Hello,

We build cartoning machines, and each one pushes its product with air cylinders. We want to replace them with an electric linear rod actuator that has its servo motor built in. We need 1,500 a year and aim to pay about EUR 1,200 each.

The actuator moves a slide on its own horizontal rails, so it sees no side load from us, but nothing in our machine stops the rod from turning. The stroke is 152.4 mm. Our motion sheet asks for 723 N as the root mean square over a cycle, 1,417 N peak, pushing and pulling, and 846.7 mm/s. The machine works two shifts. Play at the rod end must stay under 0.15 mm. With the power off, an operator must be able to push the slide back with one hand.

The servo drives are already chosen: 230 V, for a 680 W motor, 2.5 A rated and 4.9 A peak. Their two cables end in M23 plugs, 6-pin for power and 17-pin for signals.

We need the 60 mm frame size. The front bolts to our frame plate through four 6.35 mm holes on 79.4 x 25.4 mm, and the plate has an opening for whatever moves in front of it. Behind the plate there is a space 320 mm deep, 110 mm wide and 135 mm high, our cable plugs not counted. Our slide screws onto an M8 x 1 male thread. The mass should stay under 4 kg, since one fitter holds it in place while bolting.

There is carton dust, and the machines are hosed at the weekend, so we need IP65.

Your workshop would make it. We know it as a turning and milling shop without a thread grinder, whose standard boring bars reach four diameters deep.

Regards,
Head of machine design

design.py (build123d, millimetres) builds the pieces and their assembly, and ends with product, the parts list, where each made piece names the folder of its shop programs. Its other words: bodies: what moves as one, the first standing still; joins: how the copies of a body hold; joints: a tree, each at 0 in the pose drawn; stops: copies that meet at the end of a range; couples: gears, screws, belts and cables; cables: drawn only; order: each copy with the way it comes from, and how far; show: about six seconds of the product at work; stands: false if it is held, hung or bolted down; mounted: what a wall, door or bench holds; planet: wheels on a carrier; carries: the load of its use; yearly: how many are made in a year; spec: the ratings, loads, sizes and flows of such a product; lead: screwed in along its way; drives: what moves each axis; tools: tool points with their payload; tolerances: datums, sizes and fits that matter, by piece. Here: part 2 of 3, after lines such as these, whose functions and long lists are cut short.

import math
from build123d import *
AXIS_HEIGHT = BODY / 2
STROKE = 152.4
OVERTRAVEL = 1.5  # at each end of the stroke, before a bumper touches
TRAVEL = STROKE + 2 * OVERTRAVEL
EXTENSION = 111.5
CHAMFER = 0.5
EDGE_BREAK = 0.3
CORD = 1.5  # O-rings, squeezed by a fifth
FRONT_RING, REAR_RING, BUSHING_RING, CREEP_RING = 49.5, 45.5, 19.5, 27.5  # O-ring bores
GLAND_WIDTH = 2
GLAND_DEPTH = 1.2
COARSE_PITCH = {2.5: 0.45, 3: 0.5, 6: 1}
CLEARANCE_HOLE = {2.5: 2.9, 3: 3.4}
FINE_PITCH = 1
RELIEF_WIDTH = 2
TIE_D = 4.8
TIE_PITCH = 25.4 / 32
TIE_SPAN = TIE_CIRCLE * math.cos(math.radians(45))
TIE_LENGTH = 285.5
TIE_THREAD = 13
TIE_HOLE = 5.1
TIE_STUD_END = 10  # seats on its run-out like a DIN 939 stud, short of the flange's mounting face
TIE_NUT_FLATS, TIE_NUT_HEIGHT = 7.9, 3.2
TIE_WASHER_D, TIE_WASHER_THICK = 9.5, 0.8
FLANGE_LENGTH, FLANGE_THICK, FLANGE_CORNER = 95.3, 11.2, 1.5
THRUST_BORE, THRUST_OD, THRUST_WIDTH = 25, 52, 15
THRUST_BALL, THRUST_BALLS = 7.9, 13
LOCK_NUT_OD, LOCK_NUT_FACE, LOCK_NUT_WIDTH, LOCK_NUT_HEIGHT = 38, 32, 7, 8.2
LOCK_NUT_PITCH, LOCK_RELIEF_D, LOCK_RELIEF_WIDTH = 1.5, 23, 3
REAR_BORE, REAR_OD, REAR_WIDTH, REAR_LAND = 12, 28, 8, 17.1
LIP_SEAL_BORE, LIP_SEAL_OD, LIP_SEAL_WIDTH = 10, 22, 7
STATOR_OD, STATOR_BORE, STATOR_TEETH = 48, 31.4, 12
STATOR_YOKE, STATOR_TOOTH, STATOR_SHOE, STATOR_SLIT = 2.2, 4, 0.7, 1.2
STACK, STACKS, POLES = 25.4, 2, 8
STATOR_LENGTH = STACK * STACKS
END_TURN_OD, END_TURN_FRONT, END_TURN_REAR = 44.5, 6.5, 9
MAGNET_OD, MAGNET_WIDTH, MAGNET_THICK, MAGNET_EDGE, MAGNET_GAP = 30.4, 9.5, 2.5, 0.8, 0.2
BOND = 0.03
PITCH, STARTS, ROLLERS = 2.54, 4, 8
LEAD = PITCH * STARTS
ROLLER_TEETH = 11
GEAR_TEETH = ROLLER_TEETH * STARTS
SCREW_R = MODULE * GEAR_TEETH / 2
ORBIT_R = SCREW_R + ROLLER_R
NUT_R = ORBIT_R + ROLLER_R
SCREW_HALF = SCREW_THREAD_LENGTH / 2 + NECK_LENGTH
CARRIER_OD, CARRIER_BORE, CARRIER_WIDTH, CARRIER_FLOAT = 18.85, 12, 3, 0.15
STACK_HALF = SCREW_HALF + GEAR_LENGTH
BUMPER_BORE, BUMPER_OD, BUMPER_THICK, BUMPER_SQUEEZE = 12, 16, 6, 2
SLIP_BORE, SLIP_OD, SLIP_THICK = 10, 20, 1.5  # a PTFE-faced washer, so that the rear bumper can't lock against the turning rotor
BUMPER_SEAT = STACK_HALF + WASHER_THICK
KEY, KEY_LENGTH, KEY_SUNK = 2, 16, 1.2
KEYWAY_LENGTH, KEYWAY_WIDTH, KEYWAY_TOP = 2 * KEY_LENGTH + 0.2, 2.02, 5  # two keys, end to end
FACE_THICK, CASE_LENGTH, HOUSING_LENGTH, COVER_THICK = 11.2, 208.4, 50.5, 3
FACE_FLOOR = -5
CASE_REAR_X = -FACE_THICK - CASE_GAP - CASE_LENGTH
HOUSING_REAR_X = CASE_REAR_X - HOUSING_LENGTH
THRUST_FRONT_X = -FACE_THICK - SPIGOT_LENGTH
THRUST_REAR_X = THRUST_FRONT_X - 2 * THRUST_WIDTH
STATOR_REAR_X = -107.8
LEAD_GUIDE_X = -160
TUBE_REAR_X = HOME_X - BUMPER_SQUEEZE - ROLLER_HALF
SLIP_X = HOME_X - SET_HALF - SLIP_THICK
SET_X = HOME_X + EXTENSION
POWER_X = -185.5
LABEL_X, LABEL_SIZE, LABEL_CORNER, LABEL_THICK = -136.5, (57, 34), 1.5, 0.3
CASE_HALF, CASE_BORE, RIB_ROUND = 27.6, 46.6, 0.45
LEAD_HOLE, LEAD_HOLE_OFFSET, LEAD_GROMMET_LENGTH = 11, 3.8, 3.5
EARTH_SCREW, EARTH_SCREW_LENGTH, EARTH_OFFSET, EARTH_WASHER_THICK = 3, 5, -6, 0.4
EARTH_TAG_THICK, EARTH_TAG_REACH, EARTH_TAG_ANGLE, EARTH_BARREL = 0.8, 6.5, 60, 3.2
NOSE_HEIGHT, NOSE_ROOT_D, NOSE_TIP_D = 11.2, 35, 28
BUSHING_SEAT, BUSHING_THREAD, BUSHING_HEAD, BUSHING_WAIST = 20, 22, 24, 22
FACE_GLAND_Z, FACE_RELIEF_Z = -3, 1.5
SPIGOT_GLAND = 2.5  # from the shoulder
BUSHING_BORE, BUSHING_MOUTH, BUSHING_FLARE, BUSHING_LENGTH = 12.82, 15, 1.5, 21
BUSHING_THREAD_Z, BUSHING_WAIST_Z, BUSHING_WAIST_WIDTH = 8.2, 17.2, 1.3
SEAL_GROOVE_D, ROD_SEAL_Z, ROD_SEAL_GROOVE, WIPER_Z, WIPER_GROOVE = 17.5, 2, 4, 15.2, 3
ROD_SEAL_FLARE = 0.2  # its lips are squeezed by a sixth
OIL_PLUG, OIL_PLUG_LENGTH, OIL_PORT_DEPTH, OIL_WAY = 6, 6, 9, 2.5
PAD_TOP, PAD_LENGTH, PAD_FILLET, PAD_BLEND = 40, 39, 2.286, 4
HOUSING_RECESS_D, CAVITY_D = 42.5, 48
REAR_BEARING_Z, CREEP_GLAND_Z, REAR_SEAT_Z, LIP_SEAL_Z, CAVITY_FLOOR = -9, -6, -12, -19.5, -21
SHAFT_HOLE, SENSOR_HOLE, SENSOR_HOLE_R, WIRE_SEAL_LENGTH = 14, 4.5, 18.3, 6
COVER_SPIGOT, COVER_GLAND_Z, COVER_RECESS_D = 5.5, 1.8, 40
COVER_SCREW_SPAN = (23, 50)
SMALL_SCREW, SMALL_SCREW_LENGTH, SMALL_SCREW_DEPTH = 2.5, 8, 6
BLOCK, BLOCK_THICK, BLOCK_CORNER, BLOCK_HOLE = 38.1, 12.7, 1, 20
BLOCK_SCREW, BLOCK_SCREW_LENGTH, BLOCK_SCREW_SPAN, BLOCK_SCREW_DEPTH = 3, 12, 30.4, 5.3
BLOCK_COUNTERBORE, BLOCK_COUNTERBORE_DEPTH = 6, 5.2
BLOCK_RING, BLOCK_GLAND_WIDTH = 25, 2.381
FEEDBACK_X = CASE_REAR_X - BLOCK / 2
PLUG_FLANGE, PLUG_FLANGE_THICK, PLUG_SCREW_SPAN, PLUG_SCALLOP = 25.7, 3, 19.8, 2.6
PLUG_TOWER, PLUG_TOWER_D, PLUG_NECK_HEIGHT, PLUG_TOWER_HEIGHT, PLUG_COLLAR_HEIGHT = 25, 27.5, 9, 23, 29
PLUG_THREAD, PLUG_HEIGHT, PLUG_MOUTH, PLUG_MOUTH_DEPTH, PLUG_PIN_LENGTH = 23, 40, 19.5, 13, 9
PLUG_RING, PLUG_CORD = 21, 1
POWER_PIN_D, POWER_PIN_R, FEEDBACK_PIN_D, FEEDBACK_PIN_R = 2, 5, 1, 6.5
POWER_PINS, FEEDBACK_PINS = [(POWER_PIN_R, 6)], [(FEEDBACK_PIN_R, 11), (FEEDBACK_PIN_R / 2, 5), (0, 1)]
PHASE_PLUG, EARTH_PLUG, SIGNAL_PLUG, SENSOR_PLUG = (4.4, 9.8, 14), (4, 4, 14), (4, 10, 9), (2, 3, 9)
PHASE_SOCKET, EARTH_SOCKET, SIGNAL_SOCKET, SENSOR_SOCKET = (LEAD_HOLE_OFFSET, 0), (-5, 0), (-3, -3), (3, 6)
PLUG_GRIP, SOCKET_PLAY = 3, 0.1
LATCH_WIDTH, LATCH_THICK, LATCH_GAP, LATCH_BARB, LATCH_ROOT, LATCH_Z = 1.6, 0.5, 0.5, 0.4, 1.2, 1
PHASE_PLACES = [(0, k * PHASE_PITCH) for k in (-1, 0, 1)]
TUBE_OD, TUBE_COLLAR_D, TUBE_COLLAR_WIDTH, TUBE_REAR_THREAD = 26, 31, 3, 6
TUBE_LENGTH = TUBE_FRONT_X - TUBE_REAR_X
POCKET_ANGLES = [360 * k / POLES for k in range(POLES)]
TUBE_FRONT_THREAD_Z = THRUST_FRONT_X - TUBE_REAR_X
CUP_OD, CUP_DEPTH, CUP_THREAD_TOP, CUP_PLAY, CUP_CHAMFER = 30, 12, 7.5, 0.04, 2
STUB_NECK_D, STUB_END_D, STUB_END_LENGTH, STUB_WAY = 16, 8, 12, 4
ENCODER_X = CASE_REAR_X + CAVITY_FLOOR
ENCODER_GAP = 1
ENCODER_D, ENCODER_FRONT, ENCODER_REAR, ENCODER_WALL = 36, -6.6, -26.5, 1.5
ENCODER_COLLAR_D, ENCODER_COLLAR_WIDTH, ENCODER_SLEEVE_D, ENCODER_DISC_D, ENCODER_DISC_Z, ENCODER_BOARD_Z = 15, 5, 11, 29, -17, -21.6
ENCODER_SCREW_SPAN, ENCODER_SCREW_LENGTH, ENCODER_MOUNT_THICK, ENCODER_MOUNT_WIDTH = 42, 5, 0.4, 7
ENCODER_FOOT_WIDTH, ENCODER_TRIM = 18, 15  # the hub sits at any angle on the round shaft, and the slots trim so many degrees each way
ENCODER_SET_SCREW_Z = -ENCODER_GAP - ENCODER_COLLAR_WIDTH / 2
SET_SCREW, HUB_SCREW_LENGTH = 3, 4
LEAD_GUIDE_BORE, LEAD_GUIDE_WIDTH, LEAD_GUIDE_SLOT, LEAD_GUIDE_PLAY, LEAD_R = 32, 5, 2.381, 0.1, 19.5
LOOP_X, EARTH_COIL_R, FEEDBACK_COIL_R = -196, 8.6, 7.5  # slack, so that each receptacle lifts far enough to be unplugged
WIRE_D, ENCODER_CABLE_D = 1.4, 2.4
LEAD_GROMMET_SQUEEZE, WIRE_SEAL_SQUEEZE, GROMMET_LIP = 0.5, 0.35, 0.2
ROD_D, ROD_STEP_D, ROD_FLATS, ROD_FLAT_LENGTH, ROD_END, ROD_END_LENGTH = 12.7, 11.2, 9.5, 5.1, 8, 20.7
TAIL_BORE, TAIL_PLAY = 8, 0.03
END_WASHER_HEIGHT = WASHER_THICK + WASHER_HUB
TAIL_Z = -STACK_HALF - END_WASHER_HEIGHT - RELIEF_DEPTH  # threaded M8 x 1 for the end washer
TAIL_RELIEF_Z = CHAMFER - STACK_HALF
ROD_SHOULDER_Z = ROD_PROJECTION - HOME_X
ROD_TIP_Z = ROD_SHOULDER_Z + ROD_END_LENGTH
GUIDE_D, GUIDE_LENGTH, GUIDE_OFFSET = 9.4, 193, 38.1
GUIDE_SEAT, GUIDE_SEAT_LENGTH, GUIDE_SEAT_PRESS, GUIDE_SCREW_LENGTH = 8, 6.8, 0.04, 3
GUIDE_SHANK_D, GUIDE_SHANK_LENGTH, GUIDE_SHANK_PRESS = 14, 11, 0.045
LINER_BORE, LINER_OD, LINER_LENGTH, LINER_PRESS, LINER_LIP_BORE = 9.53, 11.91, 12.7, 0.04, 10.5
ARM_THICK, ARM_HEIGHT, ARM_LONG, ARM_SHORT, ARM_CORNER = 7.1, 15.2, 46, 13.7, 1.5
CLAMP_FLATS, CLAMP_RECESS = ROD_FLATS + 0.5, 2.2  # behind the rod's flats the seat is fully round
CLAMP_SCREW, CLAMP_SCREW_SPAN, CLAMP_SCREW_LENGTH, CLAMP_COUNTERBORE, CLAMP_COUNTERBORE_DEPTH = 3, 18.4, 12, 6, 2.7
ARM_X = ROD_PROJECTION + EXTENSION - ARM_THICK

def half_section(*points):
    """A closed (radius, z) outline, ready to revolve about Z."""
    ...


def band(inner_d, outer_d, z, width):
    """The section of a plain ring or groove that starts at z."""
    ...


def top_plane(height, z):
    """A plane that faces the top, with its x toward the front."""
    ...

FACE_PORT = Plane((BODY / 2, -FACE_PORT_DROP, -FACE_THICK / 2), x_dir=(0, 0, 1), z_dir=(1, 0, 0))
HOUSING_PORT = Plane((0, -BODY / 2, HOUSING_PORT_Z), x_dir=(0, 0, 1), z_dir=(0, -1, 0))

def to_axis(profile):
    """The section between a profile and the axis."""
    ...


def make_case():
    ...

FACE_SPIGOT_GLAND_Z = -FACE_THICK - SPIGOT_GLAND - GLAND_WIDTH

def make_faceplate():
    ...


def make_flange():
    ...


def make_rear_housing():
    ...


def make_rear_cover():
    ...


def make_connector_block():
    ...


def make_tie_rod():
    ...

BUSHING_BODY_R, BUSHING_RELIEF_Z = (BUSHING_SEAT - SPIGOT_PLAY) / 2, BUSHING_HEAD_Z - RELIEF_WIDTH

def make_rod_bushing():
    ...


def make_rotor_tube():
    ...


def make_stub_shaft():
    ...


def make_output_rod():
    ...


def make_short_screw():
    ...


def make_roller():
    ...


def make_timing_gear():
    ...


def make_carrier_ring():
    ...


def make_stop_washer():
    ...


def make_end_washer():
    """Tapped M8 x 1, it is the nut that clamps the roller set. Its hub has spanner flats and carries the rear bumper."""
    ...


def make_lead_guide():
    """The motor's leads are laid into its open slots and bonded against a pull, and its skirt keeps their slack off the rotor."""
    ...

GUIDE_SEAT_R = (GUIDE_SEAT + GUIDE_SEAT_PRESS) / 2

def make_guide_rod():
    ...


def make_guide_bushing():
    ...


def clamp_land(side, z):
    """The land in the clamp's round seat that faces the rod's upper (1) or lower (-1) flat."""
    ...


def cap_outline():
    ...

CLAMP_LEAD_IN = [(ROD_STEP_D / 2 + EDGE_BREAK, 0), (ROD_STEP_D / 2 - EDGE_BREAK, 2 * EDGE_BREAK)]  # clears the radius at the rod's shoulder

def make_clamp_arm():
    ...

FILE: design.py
def make_clamp_cap():
    with BuildPart() as cap:
        extrude(cap_outline(), ARM_THICK)
        extrude(clamp_land(1, CLAMP_RECESS), ARM_THICK - CLAMP_RECESS)
        revolve(to_axis(CLAMP_LEAD_IN), Axis.Z, mode=Mode.SUBTRACT)
        with Locations(top_plane(ARM_HEIGHT / 2, ARM_THICK / 2)), GridLocations(0, CLAMP_SCREW_SPAN, 1, 2):
            CounterBoreHole(CLEARANCE_HOLE[CLAMP_SCREW] / 2, CLAMP_COUNTERBORE / 2, CLAMP_COUNTERBORE_DEPTH)
    return cap.part


def make_label():
    with BuildPart() as label:
        with BuildSketch():
            RectangleRounded(*LABEL_SIZE, LABEL_CORNER)
        extrude(amount=LABEL_THICK)
    return label.part


# Bought parts

def stator_slots():
    with BuildSketch() as slots:
        Circle(STATOR_OD / 2 - STATOR_YOKE)
        Circle(STATOR_BORE / 2 + STATOR_SHOE, mode=Mode.SUBTRACT)
        with PolarLocations(LEAD_R, STATOR_TEETH):
            Rectangle(STATOR_OD - STATOR_BORE, STATOR_TOOTH, mode=Mode.SUBTRACT)
    return slots.sketch


def make_stator_core():
    with BuildPart() as core:
        with BuildSketch():
            Circle(STATOR_OD / 2)
            Circle(STATOR_BORE / 2, mode=Mode.SUBTRACT)
            add(stator_slots(), mode=Mode.SUBTRACT)
            with PolarLocations(STATOR_BORE / 2, STATOR_TEETH, 180 / STATOR_TEETH):
                Rectangle(4 * STATOR_SHOE, STATOR_SLIT, mode=Mode.SUBTRACT)
        extrude(amount=STATOR_LENGTH)
    return core.part


def make_stator_winding():
    with BuildPart() as winding:
        extrude(stator_slots(), STATOR_LENGTH, dir=(0, 0, 1))
        revolve(band(STATOR_BORE + STATOR_SHOE, END_TURN_OD, STATOR_LENGTH, END_TURN_FRONT), Axis.Z)
        revolve(band(STATOR_BORE + STATOR_SHOE, END_TURN_OD, 0, -END_TURN_REAR), Axis.Z)
    return winding.part


def make_magnet():
    """A loaf with a flat base, on +X."""
    with BuildPart() as magnet:
        with BuildSketch(Plane.XY.offset(MAGNET_GAP / 2)) as loaf:
            Circle(MAGNET_OD / 2)
            with Locations((MAGNET_OD / 2, 0)):
                Rectangle(2 * MAGNET_THICK, MAGNET_WIDTH, mode=Mode.INTERSECT)
            fillet(loaf.vertices().group_by(Axis.X)[1], MAGNET_EDGE)
        extrude(amount=STACK - MAGNET_GAP)
    return magnet.part


THRUST_PITCH_R = (THRUST_BORE + THRUST_OD) / 4


def make_thrust_inner_ring():
    with BuildPart() as ring:
        revolve(band(THRUST_BORE, 2 * THRUST_PITCH_R - 0.6 * THRUST_BALL, -THRUST_WIDTH / 2, THRUST_WIDTH), Axis.Z)
        chamfer(ring.edges().filter_by(GeomType.CIRCLE).group_by(SortBy.RADIUS)[0], 2 * CHAMFER)
        Torus(THRUST_PITCH_R, THRUST_BALL / 2 + BOND, mode=Mode.SUBTRACT)
    return ring.part


def make_thrust_outer_ring():
    """With its cage and balls; the high shoulder is at +Z."""
    half, high, low = THRUST_WIDTH / 2, THRUST_PITCH_R + 0.25 * THRUST_BALL, THRUST_PITCH_R + 0.46 * THRUST_BALL
    with BuildPart() as ring:
        revolve(half_section((high, half), (THRUST_OD / 2, half), (THRUST_OD / 2, -half), (low, -half), (low, 2), (high, 4.2)), Axis.Z)
        chamfer(ring.edges().filter_by(GeomType.CIRCLE).group_by(SortBy.RADIUS)[-1], CHAMFER)
        revolve(band(2 * THRUST_PITCH_R - 1.5, 2 * THRUST_PITCH_R + 1.5, -THRUST_BALL / 2 - 1, THRUST_BALL + 2), Axis.Z)
        with PolarLocations(THRUST_PITCH_R, THRUST_BALLS, 180 / THRUST_BALLS):
            Sphere(THRUST_BALL / 2, rotation=(0, 0, 95))
    return ring.part


def make_rear_inner_ring():
    with BuildPart() as ring:
        revolve(band(REAR_BORE, REAR_LAND, 0, REAR_WIDTH), Axis.Z)
        chamfer(ring.edges().filter_by(GeomType.CIRCLE).group_by(SortBy.RADIUS)[0], EDGE_BREAK)
    return ring.part


def make_rear_outer_ring():
    with BuildPart() as ring:
        revolve(band(REAR_LAND + CHAMFER, REAR_OD, 0, REAR_WIDTH), Axis.Z)
        chamfer(ring.edges().filter_by(GeomType.CIRCLE).group_by(SortBy.RADIUS)[-1], EDGE_BREAK)
    return ring.part


def make_lock_nut():
    """The collar on its face holds a spring-steel friction ring, which grips the thread."""
    with BuildPart() as nut:
        revolve(half_section((THRUST_BORE / 2, 0), (LOCK_NUT_FACE / 2, 0), (LOCK_NUT_OD / 2, 1.7), (LOCK_NUT_OD / 2, LOCK_NUT_WIDTH - CHAMFER),
                             (LOCK_NUT_OD / 2 - CHAMFER, LOCK_NUT_WIDTH), (THRUST_BORE / 2, LOCK_NUT_WIDTH)), Axis.Z)
        revolve(band(THRUST_BORE, LOCK_NUT_FACE, 0, LOCK_NUT_HEIGHT), Axis.Z)
        with PolarLocations(LOCK_NUT_OD / 2, 4):
            Box(4, 5, 2 * LOCK_NUT_WIDTH, mode=Mode.SUBTRACT)
    return nut.part


def u_cup(bore, outside, width):
    """The section of a lip seal before it is squeezed: heel on z = 0, open toward +Z."""
    shape = [(0.15, 0), (0.93, 0), (1, 0.1), (1, 0.9), (0.93, 1), (0.72, 1), (0.62, 0.35), (0.45, 0.35), (0.35, 0.95), (0.2, 0.95), (-0.04, 0.75), (0.1, 0.3)]
    return half_section(*[(bore / 2 + a * (outside + EDGE_BREAK - bore) / 2, b * width) for a, b in shape])


def make_lip_seal():
    with BuildPart() as seal:
        revolve(u_cup(LIP_SEAL_BORE, LIP_SEAL_OD, LIP_SEAL_WIDTH), Axis.Z)
    return seal.part


def make_rod_seal():
    with BuildPart() as seal:
        revolve(u_cup(ROD_D - ROD_SEAL_FLARE, SEAL_GROOVE_D + ROD_SEAL_FLARE, ROD_SEAL_GROOVE - EDGE_BREAK), Axis.Z)
    return seal.part


def make_wiper():
    rod, mouth, groove = ROD_D / 2, BUSHING_MOUTH / 2, SEAL_GROOVE_D / 2
    with BuildPart() as wiper:
        revolve(half_section((rod + 0.3, 0), (groove + 0.35, 0), (groove + 0.35, WIPER_GROOVE), (mouth - 0.1, WIPER_GROOVE),
                             (rod + 0.4, WIPER_GROOVE + 2), (rod - 0.1, WIPER_GROOVE + 2), (rod + 0.3, WIPER_GROOVE)), Axis.Z)
    return wiper.part


def make_bumper():
    with BuildPart() as bumper:
        revolve(band(BUMPER_BORE, BUMPER_OD, 0, BUMPER_THICK), Axis.Z)
        fillet(bumper.edges().group_by(Axis.Z)[-1], CHAMFER)
    return bumper.part


def make_slip_washer():
    with BuildPart() as washer:
        revolve(band(SLIP_BORE, SLIP_OD, 0, SLIP_THICK), Axis.Z)
    return washer.part


def make_guide_liner():
    with BuildPart() as liner:
        revolve(band(LINER_BORE, LINER_OD + LINER_PRESS, 0, LINER_LENGTH), Axis.Z)
        chamfer(liner.edges().filter_by(GeomType.CIRCLE), EDGE_BREAK)
    return liner.part


def make_o_ring(bore, cord=CORD):
    with BuildPart() as ring:
        Torus((bore + cord) / 2, cord / 2)
    return ring.part


def grommet_section(hole, squeeze, length):
    """Drawn free. The hole squeezes it, and so closes it on its leads."""
    r = hole / 2 + squeeze
    return to_axis([(r - 2 * squeeze, -length), (r, 2 * squeeze - length), (r, 0), (r + GROMMET_LIP, 0), (r + GROMMET_LIP, 1)])


def make_wire_grommet():
    with BuildPart() as grommet:
        revolve(grommet_section(SENSOR_HOLE, WIRE_SEAL_SQUEEZE, WIRE_SEAL_LENGTH), Axis.Z)
        Hole(WIRE_D / 2)
    return grommet.part


def make_lead_grommet():
    """The phase plug stands on its neck, so that the receptacle is pushed straight onto it."""
    with BuildPart() as grommet:
        revolve(grommet_section(LEAD_HOLE, LEAD_GROMMET_SQUEEZE, LEAD_GROMMET_LENGTH), Axis.Z)
        with BuildSketch():
            SlotOverall(PHASE_PLUG[1], PHASE_PLUG[0], rotation=90)
        extrude(amount=BLOCK_THICK - PLUG_GRIP)
        with Locations(*PHASE_PLACES):
            Hole(WIRE_D / 2)
    return grommet.part


def make_toothed_washer():
    with BuildPart() as washer:
        with BuildSketch():
            Circle(EARTH_SCREW)
            Circle(EARTH_SCREW / 2 + 0.1, mode=Mode.SUBTRACT)
            with PolarLocations(EARTH_SCREW, 8):
                Rectangle(1.4, 0.8, mode=Mode.SUBTRACT)
        extrude(amount=EARTH_WASHER_THICK)
    return washer.part


def make_key():
    with BuildPart() as key:
        with BuildSketch():
            SlotOverall(KEY_LENGTH, KEY)
        extrude(amount=KEY)
    return key.part


def make_encoder_body():
    """Can with its spring mount, whose two feet have arc slots."""
    leg, foot, t = ENCODER_D / 2 - 2, ENCODER_SCREW_SPAN / 2 + 2.6, ENCODER_MOUNT_THICK
    with BuildPart() as body:
        with BuildLine(mode=Mode.PRIVATE) as arc:
            CenterArc((0, 0), ENCODER_SCREW_SPAN / 2, -ENCODER_TRIM, 2 * ENCODER_TRIM)
        with BuildSketch():
            Circle(foot)
            Rectangle(CAVITY_D, ENCODER_FOOT_WIDTH, mode=Mode.INTERSECT)
            Rectangle(2 * leg, CAVITY_D, mode=Mode.SUBTRACT)
            with PolarLocations(0, 2):
                SlotArc(arc.edge(), CLEARANCE_HOLE[SMALL_SCREW], mode=Mode.SUBTRACT)
        extrude(amount=t, dir=(0, 0, -1))
        with BuildSketch(), GridLocations(2 * leg + t, 0, 2, 1):
            Rectangle(t, ENCODER_MOUNT_WIDTH)
        extrude(amount=ENCODER_FRONT)
        revolve(band(0, ENCODER_D, ENCODER_REAR, ENCODER_FRONT - ENCODER_REAR), Axis.Z)
        revolve(to_axis([(ENCODER_SLEEVE_D / 2 + BOND, ENCODER_FRONT), (ENCODER_SLEEVE_D / 2 + BOND, ENCODER_DISC_Z + 3), (ENCODER_D / 2 - ENCODER_WALL, ENCODER_DISC_Z + 3),
                         (ENCODER_D / 2 - ENCODER_WALL, ENCODER_REAR + ENCODER_WALL)]), Axis.Z, mode=Mode.SUBTRACT)
    return body.part


def make_encoder_board():
    """The encoder's own board, with its optical reader facing the disc and its line driver behind."""
    with BuildPart() as board:
        revolve(band(0, ENCODER_D - 2 * ENCODER_WALL, ENCODER_BOARD_Z, 1.6), Axis.Z)
        with Locations((0, ENCODER_DISC_D / 2 - 3, ENCODER_BOARD_Z + 2.8)):
            Box(7, 5, 2.4)
        with Locations((0, 0, ENCODER_BOARD_Z - 0.8)):
            Box(10, 4, 1.6)
    return board.part


def make_encoder_hub():
    """Hollow shaft with its collar and code disc."""
    with BuildPart() as hub:
        revolve(band(STUB_END_D, ENCODER_COLLAR_D, -ENCODER_GAP, -ENCODER_COLLAR_WIDTH), Axis.Z)
        revolve(band(STUB_END_D, ENCODER_SLEEVE_D, ENCODER_DISC_Z, -ENCODER_GAP - ENCODER_DISC_Z), Axis.Z)
        revolve(band(STUB_END_D, ENCODER_DISC_D, ENCODER_DISC_Z, 0.8), Axis.Z)
        with Locations(top_plane(ENCODER_COLLAR_D / 2, ENCODER_SET_SCREW_Z)):
            Hole(SET_SCREW / 2, ENCODER_COLLAR_D / 2)
    return hub.part


def make_plug(thick, width, length):
    """A crimp housing that stands in its socket from z = 0 up; the latch on its +X side also keys it."""
    nose, side = length - PLUG_GRIP, thick / 2
    under, over = side + LATCH_GAP, side + LATCH_GAP + LATCH_THICK
    with BuildPart() as plug:
        with BuildSketch(Plane.XY.offset(-PLUG_GRIP)):
            Rectangle(thick, width)
        extrude(amount=length)
        chamfer(plug.edges().group_by(Axis.Z)[-1].filter_by(Axis.X), EDGE_BREAK)
        with BuildSketch(Plane.XZ):
            Polygon((side, nose), (side, nose - LATCH_ROOT), (under, nose - LATCH_ROOT), (under, -PLUG_GRIP), (over, -PLUG_GRIP), (over, LATCH_Z),
                    (over + LATCH_BARB, LATCH_Z), (over, LATCH_Z + LATCH_ROOT), (over, nose), align=None)
        extrude(amount=LATCH_WIDTH / 2, both=True)
    return plug.part


def socket_room(thick, width, length):
    """The room for a plug, with the way and the catch for its latch."""
    nose, over, flush = length - PLUG_GRIP, thick / 2 + LATCH_GAP + LATCH_THICK + SOCKET_PLAY / 2, (Align.MIN, Align.CENTER, Align.MIN)
    with BuildPart() as room:
        Box(thick + SOCKET_PLAY, width + SOCKET_PLAY, nose, align=(Align.CENTER, Align.CENTER, Align.MIN))
        Box(over, LATCH_WIDTH + SOCKET_PLAY, nose, align=flush)
        with Locations((0, 0, LATCH_Z)):
            Box(over + LATCH_BARB, LATCH_WIDTH + SOCKET_PLAY, nose - LATCH_Z, align=flush)
    return room.part


def make_receptacle(pin_d, circles, sockets):
    """Upright M23 x 1 flange receptacle; circles are (radius, number of pins), sockets are (place, plug)."""
    floor = PLUG_HEIGHT - PLUG_MOUTH_DEPTH
    with BuildPart() as plug:
        with BuildSketch():
            RectangleRounded(PLUG_FLANGE, PLUG_FLANGE, PLUG_SCALLOP)
        extrude(amount=PLUG_FLANGE_THICK)
        with BuildSketch(Plane.XY.offset(PLUG_NECK_HEIGHT)):
            Circle(PLUG_TOWER_D / 2)
            Rectangle(PLUG_TOWER, PLUG_TOWER, mode=Mode.INTERSECT)
        extrude(amount=PLUG_TOWER_HEIGHT - PLUG_NECK_HEIGHT)
        revolve(band(0, PLUG_TOWER - CHAMFER, 0, PLUG_COLLAR_HEIGHT), Axis.Z)
        with BuildSketch(Plane.XY.offset(PLUG_FLANGE_THICK)):
            with GridLocations(PLUG_SCREW_SPAN, PLUG_SCREW_SPAN, 2, 2):
                Circle(PLUG_SCALLOP)
        extrude(amount=PLUG_HEIGHT, mode=Mode.SUBTRACT)
        revolve(to_axis([(PLUG_THREAD / 2, 0), (PLUG_THREAD / 2, PLUG_HEIGHT - CHAMFER), (PLUG_THREAD / 2 - CHAMFER, PLUG_HEIGHT)]), Axis.Z)
        revolve(band(0, PLUG_MOUTH, floor, PLUG_MOUTH_DEPTH), Axis.Z, mode=Mode.SUBTRACT)
        revolve(band(PLUG_RING, PLUG_RING + 2.8 * PLUG_CORD, 0, 0.8 * PLUG_CORD), Axis.Z, mode=Mode.SUBTRACT)
        with GridLocations(PLUG_SCREW_SPAN, PLUG_SCREW_SPAN, 2, 2):
            Hole(CLEARANCE_HOLE[SMALL_SCREW] / 2)
        # the key, the pins, and the inner leads' sockets underneath
        with Locations((0, PLUG_MOUTH / 2, floor)):
            Box(2, 2, PLUG_MOUTH_DEPTH - 1, align=(Align.CENTER, Align.CENTER, Align.MIN))
        with BuildSketch(mode=Mode.PRIVATE) as pins:
            for radius, count in circles:
                with PolarLocations(radius, count):
                    Circle(pin_d / 2)
        extrude(pins.sketch, floor + PLUG_PIN_LENGTH)
        for place, size in sockets:
            with Locations(place):
                add(socket_room(*size), mode=Mode.SUBTRACT)
    return plug.part


def make_earth_tag():
    with BuildPart() as tag:
        with BuildSketch():
            Circle(EARTH_SCREW)
            Rectangle(EARTH_TAG_REACH, 2.4, align=(Align.MIN, Align.CENTER))
            Circle(EARTH_SCREW / 2 + 0.1, mode=Mode.SUBTRACT)
        extrude(amount=EARTH_TAG_THICK)
        with BuildSketch(Plane.YZ.offset(EARTH_TAG_REACH)), Locations((0, EARTH_TAG_THICK + WIRE_D / 2)):
            Circle(WIRE_D)
        extrude(amount=-EARTH_BARREL)
    return tag.part


def hex_socket(flats, z):
    with BuildSketch(Plane.XY.offset(z)) as socket:
        RegularPolygon(flats / 2, 6, major_radius=False)
    return socket.sketch


def shank(d, length):
    return [(0.38 * d, -length), (d / 2, 0.12 * d - length)]


def make_cap_screw(d, length):
    head, flats = {2.5: (4.5, 2), 3: (5.5, 2.5)}[d]
    with BuildPart() as screw:
        revolve(to_axis([*shank(d, length), (d / 2, 0), (head / 2, 0), (head / 2, 0.9 * d), (head / 2 - 0.08 * d, d)]), Axis.Z)
        extrude(hex_socket(flats, d), -0.55 * d, mode=Mode.SUBTRACT)
    return screw.part


def make_cover_screw():
    head, height = 4.7, 1.5
    with BuildPart() as screw:
        revolve(to_axis([*shank(SMALL_SCREW, SMALL_SCREW_LENGTH), (SMALL_SCREW / 2, 0), (head / 2, 0), (head / 2, height)]), Axis.Z)
        fillet(screw.edges().group_by(Axis.Z)[-1], 0.8 * height)
        extrude(hex_socket(1.5, height), -1, mode=Mode.SUBTRACT)
    return screw.part


def make_set_screw(d, length):
    with BuildPart() as screw:
        revolve(to_axis([*shank(d, length), (d / 2, 0)]), Axis.Z)
        extrude(hex_socket(d / 2, 0), -d / 2, mode=Mode.SUBTRACT)
    return screw.part


def make_oil_plug():
    """Its thread tapers 1 in 16."""
    taper = OIL_PLUG_LENGTH / 64
    with BuildPart() as plug:
        revolve(to_axis([(OIL_PLUG / 2 - taper, -OIL_PLUG_LENGTH), (OIL_PLUG / 2 + taper, 0)]), Axis.Z)
        chamfer(plug.edges().filter_by(GeomType.CIRCLE), CHAMFER)
        extrude(hex_socket(OIL_PLUG / 2, 0), -OIL_PLUG / 2, mode=Mode.SUBTRACT)
    return plug.part


def make_tie_nut():
    flat = TIE_NUT_FLATS / 2
    with BuildPart() as nut:
        extrude(hex_socket(TIE_NUT_FLATS, 0), TIE_NUT_HEIGHT)
        revolve(to_axis([(flat - 0.1, 0), (flat + 1, 0.6), (flat + 1, TIE_NUT_HEIGHT - 0.6), (flat - 0.1, TIE_NUT_HEIGHT)]), Axis.Z, mode=Mode.INTERSECT)
        Hole(TIE_D / 2)
    return nut.part


def make_tie_washer():
    with BuildPart() as washer:
        revolve(band(TIE_HOLE, TIE_WASHER_D, 0, TIE_WASHER_THICK), Axis.Z)
    return washer.part


# Places in the product

def station(x, y=0, z=0):
    """Puts a piece's Z along the main axis and its Y up."""
    return Plane((x, y, AXIS_HEIGHT + z), x_dir=(0, 1, 0), z_dir=(1, 0, 0)).location


def corners(span_x, span_y):
    return [(i * span_x / 2, j * span_y / 2) for i, j in ((1, 1), (-1, 1), (-1, -1), (1, -1))]


FLIP = Rot(180, 0, 0)
ROLLER_SET = station(SET_X) * Rot(0, 0, 90)
ROLLER_ANGLES = [360 * k / ROLLERS for k in range(ROLLERS)]
# each roller is rolled to its place round the screw, which keeps threads and teeth in phase
ROLLER_PLACES = [ROLLER_SET * Rot(0, 0, a) * Pos(ORBIT_R, 0, 0) * Rot(0, 0, STARTS * a) for a in ROLLER_ANGLES]
TUBE_ANGLE = 90 - 360 * (SET_X - TUBE_REAR_X) / LEAD
POLE_ANGLES = [TUBE_ANGLE + a for a in POCKET_ANGLES]
POWER_SEAT, FEEDBACK_SEAT = Pos(POWER_X, 0, AXIS_HEIGHT + CASE_HALF), Pos(FEEDBACK_X, 0, AXIS_HEIGHT + PAD_TOP)
SEATS = (POWER_SEAT, FEEDBACK_SEAT)
ENCODER_SEAT = station(ENCODER_X)
TIES = corners(TIE_SPAN, TIE_SPAN)

if __name__ == "__main__":
    block, tie_rod, roller, gear, carrier = make_connector_block(), make_tie_rod(), make_roller(), make_timing_gear(), make_carrier_ring()
    magnet, bumper, tie_nut, tie_washer = make_magnet(), make_bumper(), make_tie_nut(), make_tie_washer()
    thrust_inner, thrust_outer = make_thrust_inner_ring(), make_thrust_outer_ring()
    rear_ring, block_ring, plug_ring = make_o_ring(REAR_RING), make_o_ring(BLOCK_RING), make_o_ring(PLUG_RING, PLUG_CORD)
    block_screw, plug_screw = make_cap_screw(BLOCK_SCREW, BLOCK_SCREW_LENGTH), make_cap_screw(SMALL_SCREW, SMALL_SCREW_LENGTH)
    clamp_screw, encoder_screw = make_cap_screw(CLAMP_SCREW, CLAMP_SCREW_LENGTH), make_cap_screw(SMALL_SCREW, ENCODER_SCREW_LENGTH)
    cover_screw, oil_plug, key = make_cover_screw(), make_oil_plug(), make_key()
    thrust_places = [station(THRUST_REAR_X + THRUST_WIDTH / 2), station(THRUST_FRONT_X - THRUST_WIDTH / 2) * FLIP]
    assembly = Compound(children=[
        station(CASE_REAR_X) * make_case(),  # Case-1
        station(0) * make_faceplate(),  # Faceplate-1
        station(0) * make_flange(),  # Flange-1
        station(CASE_REAR_X) * make_rear_housing(),  # Rear housing-1
        station(HOUSING_REAR_X) * make_rear_cover(),  # Rear cover-1
        *[station(HOUSING_REAR_X - COVER_THICK, y, z) * FLIP * cover_screw for y, z in corners(*COVER_SCREW_SPAN)],  # Cover screw
        *[station(TIE_STUD_END - TIE_LENGTH, y, z) * tie_rod for y, z in TIES],  # Tie rod
        *[station(HOUSING_REAR_X, y, z) * FLIP * tie_washer for y, z in TIES],  # Tie washer
        *[station(HOUSING_REAR_X - TIE_WASHER_THICK, y, z) * FLIP * tie_nut for y, z in TIES],  # Tie nut
        station(FACE_FLOOR) * make_rod_bushing(),  # Rod bushing-1
        station(FACE_FLOOR + ROD_SEAL_Z + ROD_SEAL_GROOVE) * FLIP * make_rod_seal(),  # Rod seal-1
        station(FACE_FLOOR + WIPER_Z) * make_wiper(),  # Wiper seal-1
        station(FACE_GLAND_Z + GLAND_WIDTH / 2) * make_o_ring(BUSHING_RING),  # Bushing O-ring-1
        station(FACE_SPIGOT_GLAND_Z + GLAND_WIDTH / 2) * make_o_ring(FRONT_RING),  # Front O-ring-1

        station(CASE_REAR_X + SPIGOT_GLAND + GLAND_WIDTH / 2) * rear_ring,  # Rear O-ring-1
        station(HOUSING_REAR_X + COVER_GLAND_Z + GLAND_WIDTH / 2) * rear_ring,  # Rear O-ring-2
        station(CASE_REAR_X + CREEP_GLAND_Z + GLAND_WIDTH / 2) * make_o_ring(CREEP_RING),  # Creep O-ring-1
        station(0) * FACE_PORT.location * oil_plug,  # Oil plug-1
        station(CASE_REAR_X) * HOUSING_PORT.location * oil_plug,  # Oil plug-2
        station(STATOR_REAR_X) * make_stator_core(),  # Stator core-1
        station(STATOR_REAR_X) * make_stator_winding(),  # Stator winding-1
        station(LEAD_GUIDE_X - LEAD_GUIDE_WIDTH) * make_lead_guide(),  # Lead guide-1
        station(TUBE_REAR_X) * Rot(0, 0, TUBE_ANGLE) * make_rotor_tube(),  # Rotor tube-1
        *[station(STATOR_REAR_X + row * STACK) * Rot(0, 0, a) * magnet for a in POLE_ANGLES for row in range(STACKS)],  # Rotor magnet
        *[place * thrust_inner for place in thrust_places],  # Thrust bearing inner
        *[place * thrust_outer for place in thrust_places],  # Thrust bearing outer
        station(THRUST_FRONT_X) * make_lock_nut(),  # Lock nut-1
        station(TUBE_REAR_X) * make_stub_shaft(),  # Stub shaft-1
        station(SLIP_X) * make_slip_washer(),  # Slip washer-1
        station(CASE_REAR_X + REAR_BEARING_Z) * make_rear_inner_ring(),  # Rear bearing inner-1
        station(CASE_REAR_X + REAR_BEARING_Z) * make_rear_outer_ring(),  # Rear bearing outer-1
        station(CASE_REAR_X + LIP_SEAL_Z) * make_lip_seal(),  # Lip seal-1
        ENCODER_SEAT * make_encoder_body(),  # Encoder body-1
        ENCODER_SEAT * make_encoder_board(),  # Encoder board-1
        ENCODER_SEAT * make_encoder_hub(),  # Encoder hub-1
        *[ENCODER_SEAT * Pos(side * ENCODER_SCREW_SPAN / 2, 0, -ENCODER_MOUNT_THICK) * FLIP * encoder_screw for side in (1, -1)],  # Encoder screw
        Pos(ENCODER_X + ENCODER_SET_SCREW_Z, 0, AXIS_HEIGHT + (STUB_END_D - TAIL_PLAY) / 2 + HUB_SCREW_LENGTH) * make_set_screw(SET_SCREW, HUB_SCREW_LENGTH),  # Set screw-1
        station(SET_X) * make_output_rod(),  # Output rod-1
        *[Pos(SET_X + end * (KEYWAY_LENGTH - KEY_LENGTH) / 2, 0, AXIS_HEIGHT + TAIL_BORE / 2 - KEY_SUNK) * key for end in (1, -1)],  # Key
        ROLLER_SET * make_short_screw(),  # Short screw-1
        *[ROLLER_SET * end * Pos(0, 0, SCREW_HALF) * gear for end in (Rot(), FLIP)],  # Timing gear
        *[place * roller for place in ROLLER_PLACES],  # Roller
        *[ROLLER_SET * end * Pos(0, 0, STACK_HALF - CARRIER_FLOAT) * FLIP * carrier for end in (Rot(), FLIP)],  # Carrier ring
        station(SET_X + STACK_HALF) * make_stop_washer(),  # Stop washer-1
        station(SET_X - STACK_HALF) * FLIP * make_end_washer(),  # End washer-1
        *[ROLLER_SET * end * Pos(0, 0, BUMPER_SEAT) * bumper for end in (Rot(), FLIP)],  # Bumper
        station(0, -GUIDE_OFFSET) * make_guide_bushing(),  # Guide bushing-1
        station(GUIDE_SHANK_LENGTH, -GUIDE_OFFSET) * FLIP * make_guide_liner(),  # Guide liner-1
        station(ARM_X, -GUIDE_OFFSET) * make_guide_rod(),  # Guide rod-1
        station(ARM_X) * make_clamp_arm(),  # Clamp arm-1
        station(ARM_X) * make_clamp_cap(),  # Clamp cap-1
        *[Pos(ARM_X + ARM_THICK / 2, side * CLAMP_SCREW_SPAN / 2, AXIS_HEIGHT + ARM_HEIGHT / 2 - CLAMP_COUNTERBORE_DEPTH) * clamp_screw for side in (1, -1)],  # Clamp screw
        Location((ARM_X + ARM_THICK / 2, -GUIDE_OFFSET - GUIDE_SEAT_R - GUIDE_SCREW_LENGTH, AXIS_HEIGHT), (90, 0, 0)) * make_set_screw(SET_SCREW, GUIDE_SCREW_LENGTH),  # Guide set screw-1
        *[seat * block for seat in SEATS],  # Connector block
        *[seat * Pos(0, 0, GLAND_DEPTH / 2) * block_ring for seat in SEATS],  # Block O-ring
        *[seat * Pos(x, y, BLOCK_THICK - BLOCK_COUNTERBORE_DEPTH) * block_screw for seat in SEATS for x, y in corners(BLOCK_SCREW_SPAN, BLOCK_SCREW_SPAN)],  # Block screw
        POWER_SEAT * Pos(0, 0, BLOCK_THICK) * make_receptacle(POWER_PIN_D, POWER_PINS, [(PHASE_SOCKET, PHASE_PLUG), (EARTH_SOCKET, EARTH_PLUG)]),  # Power connector-1
        FEEDBACK_SEAT * Pos(0, 0, BLOCK_THICK) * make_receptacle(FEEDBACK_PIN_D, FEEDBACK_PINS, [(SIGNAL_SOCKET, SIGNAL_PLUG), (SENSOR_SOCKET, SENSOR_PLUG)]),  # Feedback connector-1
        POWER_SEAT * Pos(*PHASE_SOCKET, BLOCK_THICK) * make_plug(*PHASE_PLUG),  # Phase plug-1
        POWER_SEAT * Pos(*EARTH_SOCKET, BLOCK_THICK) * make_plug(*EARTH_PLUG),  # Earth plug-1
        FEEDBACK_SEAT * Pos(*SIGNAL_SOCKET, BLOCK_THICK) * make_plug(*SIGNAL_PLUG),  # Signal plug-1
        FEEDBACK_SEAT * Pos(*SENSOR_SOCKET, BLOCK_THICK) * make_plug(*SENSOR_PLUG),  # Thermistor plug-1
        *[seat * Pos(0, 0, BLOCK_THICK + 0.4 * PLUG_CORD) * plug_ring for seat in SEATS],  # Connector O-ring
        *[seat * Pos(x, y, BLOCK_THICK + PLUG_FLANGE_THICK) * plug_screw for seat in SEATS for x, y in corners(PLUG_SCREW_SPAN, PLUG_SCREW_SPAN)],  # Connector screw
        POWER_SEAT * Pos(EARTH_OFFSET, 0, 0) * Rot(0, 0, EARTH_TAG_ANGLE) * make_earth_tag(),  # Earth tag-1
        POWER_SEAT * Pos(EARTH_OFFSET, 0, EARTH_TAG_THICK) * make_toothed_washer(),  # Toothed washer-1
        POWER_SEAT * Pos(EARTH_OFFSET, 0, EARTH_TAG_THICK + EARTH_WASHER_THICK) * make_cap_screw(EARTH_SCREW, EARTH_SCREW_LENGTH),  # Earth screw-1
        station(CASE_REAR_X, 0, SENSOR_HOLE_R) * make_wire_grommet(),  # Wire grommet-1
        POWER_SEAT * Pos(LEAD_HOLE_OFFSET, 0, 0) * make_lead_grommet(),  # Lead grommet-1
        Pos(LABEL_X, 0, AXIS_HEIGHT + CASE_HALF) * make_label(),  # Label-1
    ])


def copies(name, count):
    return [f"{name}-{k + 1}" for k in range(count)]


def thread(male, d, pitch, z0, z1, x=0, y=0):
    return {"male": male, "d": d, "pitch": pitch, "from": [x, y, z0], "to": [x, y, z1]}


def put(names, way, travel):
    return {"put": [names] if isinstance(names, str) else names, "from": way, "travel": travel}


def outward(angle):
    return [0, math.cos(math.radians(angle)), math.sin(math.radians(angle))]


def via(x, y, z, way):
    """A point of a wire, with z from the axis."""
    return ["frame", [x, y, AXIS_HEIGHT + z], way]


def beside_rotor(x, angle, along=-1, around=0):
    """A point of a wire between rotor and case, at an angle from the top."""
    sin, cos = math.sin(math.radians(angle)), math.cos(math.radians(angle))
    return via(x, LEAD_R * sin, LEAD_R * cos, [along, around * cos, -around * sin])


def phase_lead(out, back, place):
    """Rearward through the lead guide, round a loop that lies on its skirt, and up through the grommet to the plug."""
    bend, under_grommet = LEAD_R * math.radians(back - out) / 2, CASE_HALF - LEAD_GROMMET_LENGTH
    x, y = POWER_X + LEAD_HOLE_OFFSET, place[1]
    return [beside_rotor(WINDING_END_X, out), beside_rotor(LOOP_X, out), beside_rotor(LOOP_X - bend, (out + back) / 2, 0, 1), beside_rotor(LOOP_X, back, 1),
            beside_rotor(x - (under_grommet - LEAD_R), back, 1), via(x, y, under_grommet, UP), via(x, y, POWER_PLUG_Z, UP)]


def coil(x, radius, first, last, bottom, top):
    """Points of a wire that winds up under the connector at x, from the first angle to the last."""
    sweep = radius * math.radians(last - first)
    spokes = [Vector(1, 0).rotate(Axis.Z, first + (last - first) * k / 3) for k in range(4)]
    return [via(x + radius * s.X, radius * s.Y, bottom + (top - bottom) * k / 3, [-sweep * s.Y, sweep * s.X, top - bottom]) for k, s in enumerate(spokes)]


FRONT, REAR, UP, DOWN, FAR, NEAR = [1, 0, 0], [-1, 0, 0], [0, 0, 1], [0, 0, -1], [0, 1, 0], [0, -1, 0]
ANODISED = "#45453f anodised aluminium"
MOTOR = "frameless servo motor stator 48 x 50.8, 8 poles, 230 V, 2.5 A, 1.3 N m, 5000 rpm, class H, with thermistor"
THRUST_BEARING = "angular contact ball bearing 7205 B, 25 x 52 x 15, universally matched, light preload"
ENCODER = "hollow-shaft incremental encoder 36 mm, bore 8, 2048 lines, 8-pole commutation, 5 V 0.15 A"
CARRIER_RATIO = NUT_R / (NUT_R + SCREW_R)
WINDING_END_X = STATOR_REAR_X - END_TURN_REAR
POWER_PLUG_Z, FEEDBACK_PLUG_Z = CASE_HALF + BLOCK_THICK - PLUG_GRIP, PAD_TOP + BLOCK_THICK - PLUG_GRIP
FEEDBACK_COIL_Z = (CAVITY_D / 2 + 2, FEEDBACK_PLUG_Z - 10)
POWER_PLUGS, FEEDBACK_PLUGS = ["Phase plug-1", "Earth plug-1"], ["Signal plug-1", "Thermistor plug-1"]
STROKE_IN = OVERTRAVEL - EXTENSION
STROKE_OUT = STROKE_IN + STROKE
EARTH_TAG_END = Vector(EARTH_TAG_REACH, 0).rotate(Axis.Z, EARTH_TAG_ANGLE)

product = {
    "name": "Electric rod actuator with servo motor and inverted roller screw",
    "yearly": 1500,
    "pieces": {
        "Case": {"folder": "case", "material": "aluminium 6063-T6", "finish": ANODISED},
        "Faceplate": {"folder": "faceplate", "material": "aluminium 6061-T6", "finish": ANODISED,
                      "threads": [thread(False, BUSHING_THREAD, FINE_PITCH, NOSE_HEIGHT, FACE_RELIEF_Z + RELIEF_WIDTH)]},
        "Flange": {"folder": "flange", "material": "mild steel S235", "finish": "nickel",
                   "threads": [thread(False, TIE_D, TIE_PITCH, 0, FLANGE_THICK, x, y) for x, y in TIES]},
        "Rear housing": {"folder": "rear_housing", "material": "aluminium 6061-T6", "finish": ANODISED},
        "Rear cover": {"folder": "rear_cover", "material": "aluminium 6061-T6", "finish": ANODISED},
        "Connector block": {"folder": "connector_block", "material": "aluminium 6061-T6", "finish": ANODISED},
        "Tie rod": {"folder": "tie_rod", "material": "stainless steel 303", "finish": "stainless steel",
                    "threads": [thread(True, TIE_D, TIE_PITCH, 0, TIE_THREAD), thread(True, TIE_D, TIE_PITCH, TIE_LENGTH, TIE_LENGTH - TIE_STUD_END)]},
        "Rod bushing": {"folder": "rod_bushing", "material": "phosphor bronze", "finish": "bronze",
                        "threads": [thread(True, BUSHING_THREAD, FINE_PITCH, BUSHING_THREAD_Z, BUSHING_RELIEF_Z)]},
        "Rotor tube": {"folder": "rotor_tube", "material": "bearing steel 100Cr6", "finish": "steel",
                       "threads": [thread(True, THRUST_BORE, FINE_PITCH, 0, TUBE_REAR_THREAD), thread(True, THRUST_BORE, LOCK_NUT_PITCH, TUBE_LENGTH, TUBE_FRONT_THREAD_Z)]},
        "Stub shaft": {"folder": "stub_shaft", "material": "alloy steel 42CrMo4", "finish": "steel",
                       "threads": [thread(False, THRUST_BORE, FINE_PITCH, CUP_THREAD_TOP, RELIEF_WIDTH)]},
        "Output rod": {"folder": "output_rod", "material": "steel C45", "finish": "chrome",
                       "threads": [thread(True, ROD_END, FINE_PITCH, ROD_TIP_Z, ROD_SHOULDER_Z + RELIEF_WIDTH), thread(True, TAIL_BORE, FINE_PITCH, TAIL_Z, TAIL_RELIEF_Z)]},
        "Short screw": {"folder": "short_screw", "material": "bearing steel 100Cr6", "finish": "steel"},
        "Roller": {"folder": "roller", "material": "bearing steel 100Cr6", "finish": "steel"},
        "Timing gear": {"folder": "timing_gear", "material": "case-hardening steel 16MnCr5", "finish": "steel"},
        "Carrier ring": {"folder": "carrier_ring", "material": "phosphor bronze", "finish": "bronze"},
        "Stop washer": {"folder": "stop_washer", "material": "steel C45", "finish": "steel"},
        "End washer": {"folder": "end_washer", "material": "steel C45", "finish": "steel", "threads": [thread(False, TAIL_BORE, FINE_PITCH, 0, END_WASHER_HEIGHT)]},
        "Lead guide": {"folder": "lead_guide", "material": "phenolic laminate", "finish": "brown plastic"},
        "Guide rod": {"folder": "guide_rod", "material": "alloy steel 42CrMo4", "finish": "chrome"},
        "Guide bushing": {"folder": "guide_bushing", "material": "aluminium 6061-T6", "finish": "aluminium"},
        "Clamp arm": {"folder": "clamp_arm", "material": "alloy steel 42CrMo4", "finish": "nickel"},
        "Clamp cap": {"folder": "clamp_cap", "material": "alloy steel 42CrMo4", "finish": "nickel"},
        "Label": {"folder": "label", "material": "aluminium 1050-H14", "finish": "aluminium"},
        "Stator core": {"bought": MOTOR, "material": "laminated silicon steel", "finish": "steel", "grams": 245},
        "Stator winding": {"bought": MOTOR, "material": "copper, potted", "finish": "copper", "grams": 175},
        "Rotor magnet": {"bought": "NdFeB N42UH bread-loaf magnet 9.5 x 2.5 x 25.2, R15.2, epoxy coated", "material": "neodymium", "finish": "black paint", "grams": 4},
        "Thrust bearing inner": {"bought": THRUST_BEARING, "material": "bearing steel 100Cr6", "finish": "steel", "grams": 40},
        "Thrust bearing outer": {"bought": THRUST_BEARING, "material": "bearing steel 100Cr6", "finish": "steel", "grams": 90},
        "Lock nut": {"bought": "self-locking bearing nut M25x1.5, 38 x 8.2, all-metal friction ring", "material": "steel C45", "finish": "steel", "grams": 32,
                     "threads": [thread(False, THRUST_BORE, LOCK_NUT_PITCH, 0, LOCK_NUT_HEIGHT)]},
        "Rear bearing inner": {"bought": "BEARING 6001"},
        "Rear bearing outer": {"bought": "BEARING 6001"},
        "Lip seal": {"bought": "rotary shaft seal 10 x 22 x 7, type A, FKM", "material": "rubber FKM", "finish": "#14806e rubber", "grams": 4.6},
        "Rod seal": {"bought": "rod seal 12.7 x 17.5 x 3.7, polyurethane u-cup, 1 m/s", "material": "polyurethane rubber", "finish": "black rubber", "grams": 0.4},
        "Wiper seal": {"bought": "rod wiper seal 12.7 x 17.5 x 3, polyurethane", "material": "polyurethane rubber", "finish": "black rubber", "grams": 0.4},
        "Bumper": {"bought": "cushion ring 12 x 16 x 6, HNBR 95 Shore A, for 150 C", "material": "rubber HNBR", "finish": "black rubber", "grams": 0.6},
        "Slip washer": {"bought": "composite thrust washer 10 x 20 x 1.5, PTFE on steel, ISO 6525", "material": "steel with PTFE lining", "finish": "steel", "grams": 2.6},
        "Guide liner": {"bought": "wrapped composite bush 9.53 x 11.91 x 12.7, PTFE on steel, runs dry", "material": "steel with PTFE lining", "finish": "tin", "grams": 3.7},
        "Bushing O-ring": {"bought": f"ORING {BUSHING_RING}x{CORD}"},
        "Front O-ring": {"bought": f"ORING {FRONT_RING}x{CORD}"},
        "Rear O-ring": {"bought": f"ORING {REAR_RING}x{CORD}"},
        "Creep O-ring": {"bought": f"ORING {CREEP_RING}x{CORD}"},
        "Block O-ring": {"bought": f"ORING {BLOCK_RING}x{CORD}"},
        "Connector O-ring": {"bought": f"ORING {PLUG_RING}x{PLUG_CORD}"},
        "Wire grommet": {"bought": "split sealing grommet, one way of 1.4, for a 4.5 mm hole", "material": "rubber FKM", "finish": "black rubber", "grams": 0.1},
        "Lead grommet": {"bought": "split sealing grommet with neck, three ways of 1.4, for an 11 mm hole", "material": "rubber FKM", "finish": "black rubber", "grams": 1.4},
        "Toothed washer": {"bought": "toothed lock washer DIN 6797 A 3.2", "material": "spring steel", "finish": "zinc steel", "grams": 0.05},
        "Key": {"bought": "parallel key DIN6885 A 2 x 2 x 16, steel C45", "material": "steel C45", "finish": "steel", "grams": 0.5},
        "Encoder body": {"bought": ENCODER, "material": "aluminium", "finish": "black paint", "grams": 28},
        "Encoder board": {"bought": ENCODER, "material": "FR4", "finish": "green plastic", "grams": 3},
        "Encoder hub": {"bought": ENCODER, "material": "stainless steel 303", "finish": "stainless steel", "grams": 11,
                        "threads": [{"male": False, "d": SET_SCREW, "pitch": COARSE_PITCH[SET_SCREW],
                                     "from": [0, ENCODER_COLLAR_D / 2, ENCODER_SET_SCREW_Z], "to": [0, STUB_END_D / 2, ENCODER_SET_SCREW_Z]}]},
        "Power connector": {"bought": "M23 power connector, straight flange receptacle, 6 pins, 630 V 28 A, IP67, plug-in rear", "material": "zinc", "finish": "#6e7062 zinc", "grams": 62},
        "Feedback connector": {"bought": "M23 signal connector, straight flange receptacle, 17 pins, 3.6 A, IP67, plug-in rear", "material": "zinc", "finish": "#6e7062 zinc", "grams": 58},
        "Phase plug": {"bought": "latching crimp plug, 3 ways, 3 mm pitch, 600 V 7 A", "material": "PA6 V0", "finish": "black plastic", "grams": 0.9},
        "Earth plug": {"bought": "latching crimp plug, 1 way, 600 V 10 A", "material": "PA6 V0", "finish": "green plastic", "grams": 0.4},
        "Signal plug": {"bought": "latching crimp plug, 2 x 8 ways, 1 mm pitch, 50 V 1 A", "material": "PA6 V0", "finish": "white plastic", "grams": 0.5},
        "Thermistor plug": {"bought": "latching crimp plug, 2 ways, 1 mm pitch, 50 V 1 A", "material": "PA6 V0", "finish": "white plastic", "grams": 0.1},
        "Earth tag": {"bought": "bare ring terminal M3, short, 0.5 mm2", "material": "copper", "finish": "tin", "grams": 0.4},
        "Earth screw": {"bought": f"ISO4762 M{EARTH_SCREW}x{EARTH_SCREW_LENGTH}"},
        "Block screw": {"bought": f"ISO4762 M{BLOCK_SCREW}x{BLOCK_SCREW_LENGTH}", "finish": "stainless steel"},
        "Connector screw": {"bought": f"ISO4762 M{SMALL_SCREW}x{SMALL_SCREW_LENGTH}", "finish": "stainless steel"},
        "Clamp screw": {"bought": f"ISO4762 M{CLAMP_SCREW}x{CLAMP_SCREW_LENGTH}", "finish": "zinc steel"},  # class 12.9, zinc flake
        "Encoder screw": {"bought": f"ISO4762 M{SMALL_SCREW}x{ENCODER_SCREW_LENGTH}"},
        "Cover screw": {"bought": f"ISO7380 M{SMALL_SCREW}x{SMALL_SCREW_LENGTH}", "finish": "stainless steel"},
        "Set screw": {"bought": f"ISO4026 M{SET_SCREW}x{HUB_SCREW_LENGTH}"},
        "Guide set screw": {"bought": f"ISO4026 M{SET_SCREW}x{GUIDE_SCREW_LENGTH}"},
        "Oil plug": {"bought": "taper screw plug M6x1, hexagon socket 3, coated with sealant", "material": "stainless steel 304", "finish": "stainless steel", "grams": 1,
                     "threads": [{**thread(True, OIL_PLUG, COARSE_PITCH[OIL_PLUG], 0, -OIL_PLUG_LENGTH), "taper": "1:16"}]},
        "Tie nut": {"bought": "hexagon nut 10-32 UNF, small pattern", "material": "stainless steel 304", "finish": "stainless steel", "grams": 0.9,
                    "threads": [thread(False, TIE_D, TIE_PITCH, 0, TIE_NUT_HEIGHT)]},
        "Tie washer": {"bought": "plain washer No. 10, narrow", "material": "stainless steel 304", "finish": "stainless steel", "grams": 0.3},
    },
    "bodies": {
        "frame": ["Case-1"],
        "rotor": ["Rotor tube-1", *copies("Rotor magnet", POLES * STACKS), *copies("Thrust bearing inner", 2), "Lock nut-1", "Stub shaft-1", "Rear bearing inner-1",
                  "Slip washer-1", "Encoder hub-1", "Set screw-1"],
        "rod": ["Output rod-1", *copies("Key", 2), "Short screw-1", *copies("Timing gear", 2), "Stop washer-1", "End washer-1", *copies("Bumper", 2),
                "Guide rod-1", "Clamp arm-1", "Clamp cap-1", *copies("Clamp screw", 2), "Guide set screw-1"],
        "carrier": copies("Carrier ring", 2),
        **{f"roller {k}": [f"Roller-{k}"] for k in range(1, ROLLERS + 1)},
    },
    "joins": [
        ["Stator core-1", "Case-1", "glue"],  # one-part epoxy for 180 C, cured hot: the case shrinks onto the bond, and still presses it when the motor is hot
        ["Lead guide-1", "Case-1", "glue"],
        ["Label-1", "Case-1", "glue"],
        *[[name, "Rotor tube-1", "glue"] for name in copies("Rotor magnet", POLES * STACKS)],
        *[[name, "Rotor tube-1", "press"] for name in copies("Thrust bearing inner", 2)],
        ["Rear bearing inner-1", "Stub shaft-1", "press"],
        ["Lip seal-1", "Rear housing-1", "press"],
        ["Wire grommet-1", "Rear housing-1", "press"],
        ["Lead grommet-1", "Case-1", "press"],
        ["Bumper-1", "Output rod-1", "press"],  # stretched on
        ["Bumper-2", "End washer-1", "glue"],  # stretched on and bonded
        ["Slip washer-1", "Stub shaft-1", "glue"],  # by its steel back
        *[[name, "Power connector-1", "snap"] for name in POWER_PLUGS],
        *[[name, "Feedback connector-1", "snap"] for name in FEEDBACK_PLUGS],
        ["Guide bushing-1", "Flange-1", "press"],
        ["Guide liner-1", "Guide bushing-1", "press"],
        ["Guide rod-1", "Clamp arm-1", "press"],
        ["Clamp arm-1", "Output rod-1", "clamp"],
    ],
    "joints": [
        {"name": "stroke", "type": "slide", "on": "frame", "moves": "rod", "at": [0, 0, AXIS_HEIGHT], "axis": FRONT, "range": [-EXTENSION, TRAVEL - EXTENSION]},
        {"name": "rotor", "type": "hinge", "on": "frame", "moves": "rotor", "at": [THRUST_REAR_X + THRUST_WIDTH, 0, AXIS_HEIGHT], "axis": FRONT},
        {"name": "carrier", "type": "hinge", "on": "rod", "moves": "carrier", "at": [SET_X, 0, AXIS_HEIGHT], "axis": FRONT},
        *[{"name": f"roller {k}", "type": "hinge", "on": "carrier", "moves": f"roller {k}", "at": list(place.position), "axis": FRONT} for k, place in enumerate(ROLLER_PLACES, 1)],
    ],
    "stops": [
        {"joint": "stroke", "at": TRAVEL - EXTENSION, "between": ["Bumper-1", "Rod bushing-1"]},
        {"joint": "stroke", "at": -EXTENSION, "between": ["Bumper-2", "Slip washer-1"]},
    ],
    "couples": [
        {"follows": "rotor", "drive": "stroke", "ratio": -360 / LEAD, "starts": STARTS, "between": ["Rotor tube-1", "Roller-1"]},
        {"follows": "carrier", "drive": "rotor", "ratio": CARRIER_RATIO, "between": ["Roller-1", "Rotor tube-1"], "friction": True, "planet": True},
        *[{"follows": f"roller {k}", "drive": "carrier", "ratio": GEAR_TEETH / ROLLER_TEETH, "between": [f"Roller-{k}", "Timing gear-1"], "planet": True} for k in range(1, ROLLERS + 1)],
    ],
    # 1.3 N m (2.55 at 4.9 A) x 2 pi / 10.16 mm at 90 %, for crowned, ground and greased flanks; 5000 rpm.
    "drives": [{"joint": "stroke", "by": ["Stator core-1", "Rotor magnet-1"], "rated": 723, "peak": 1417, "speed": 846.7, "brake": False}],
    "tools": [{"on": "Output rod-1", "at": [SET_X + ROD_TIP_Z, 0, AXIS_HEIGHT], "payload_kg": 73.7}],  # rated along the rod only
    "carries": [{"on": ["Output rod-1"], "newtons": 723, "way": REAR}],
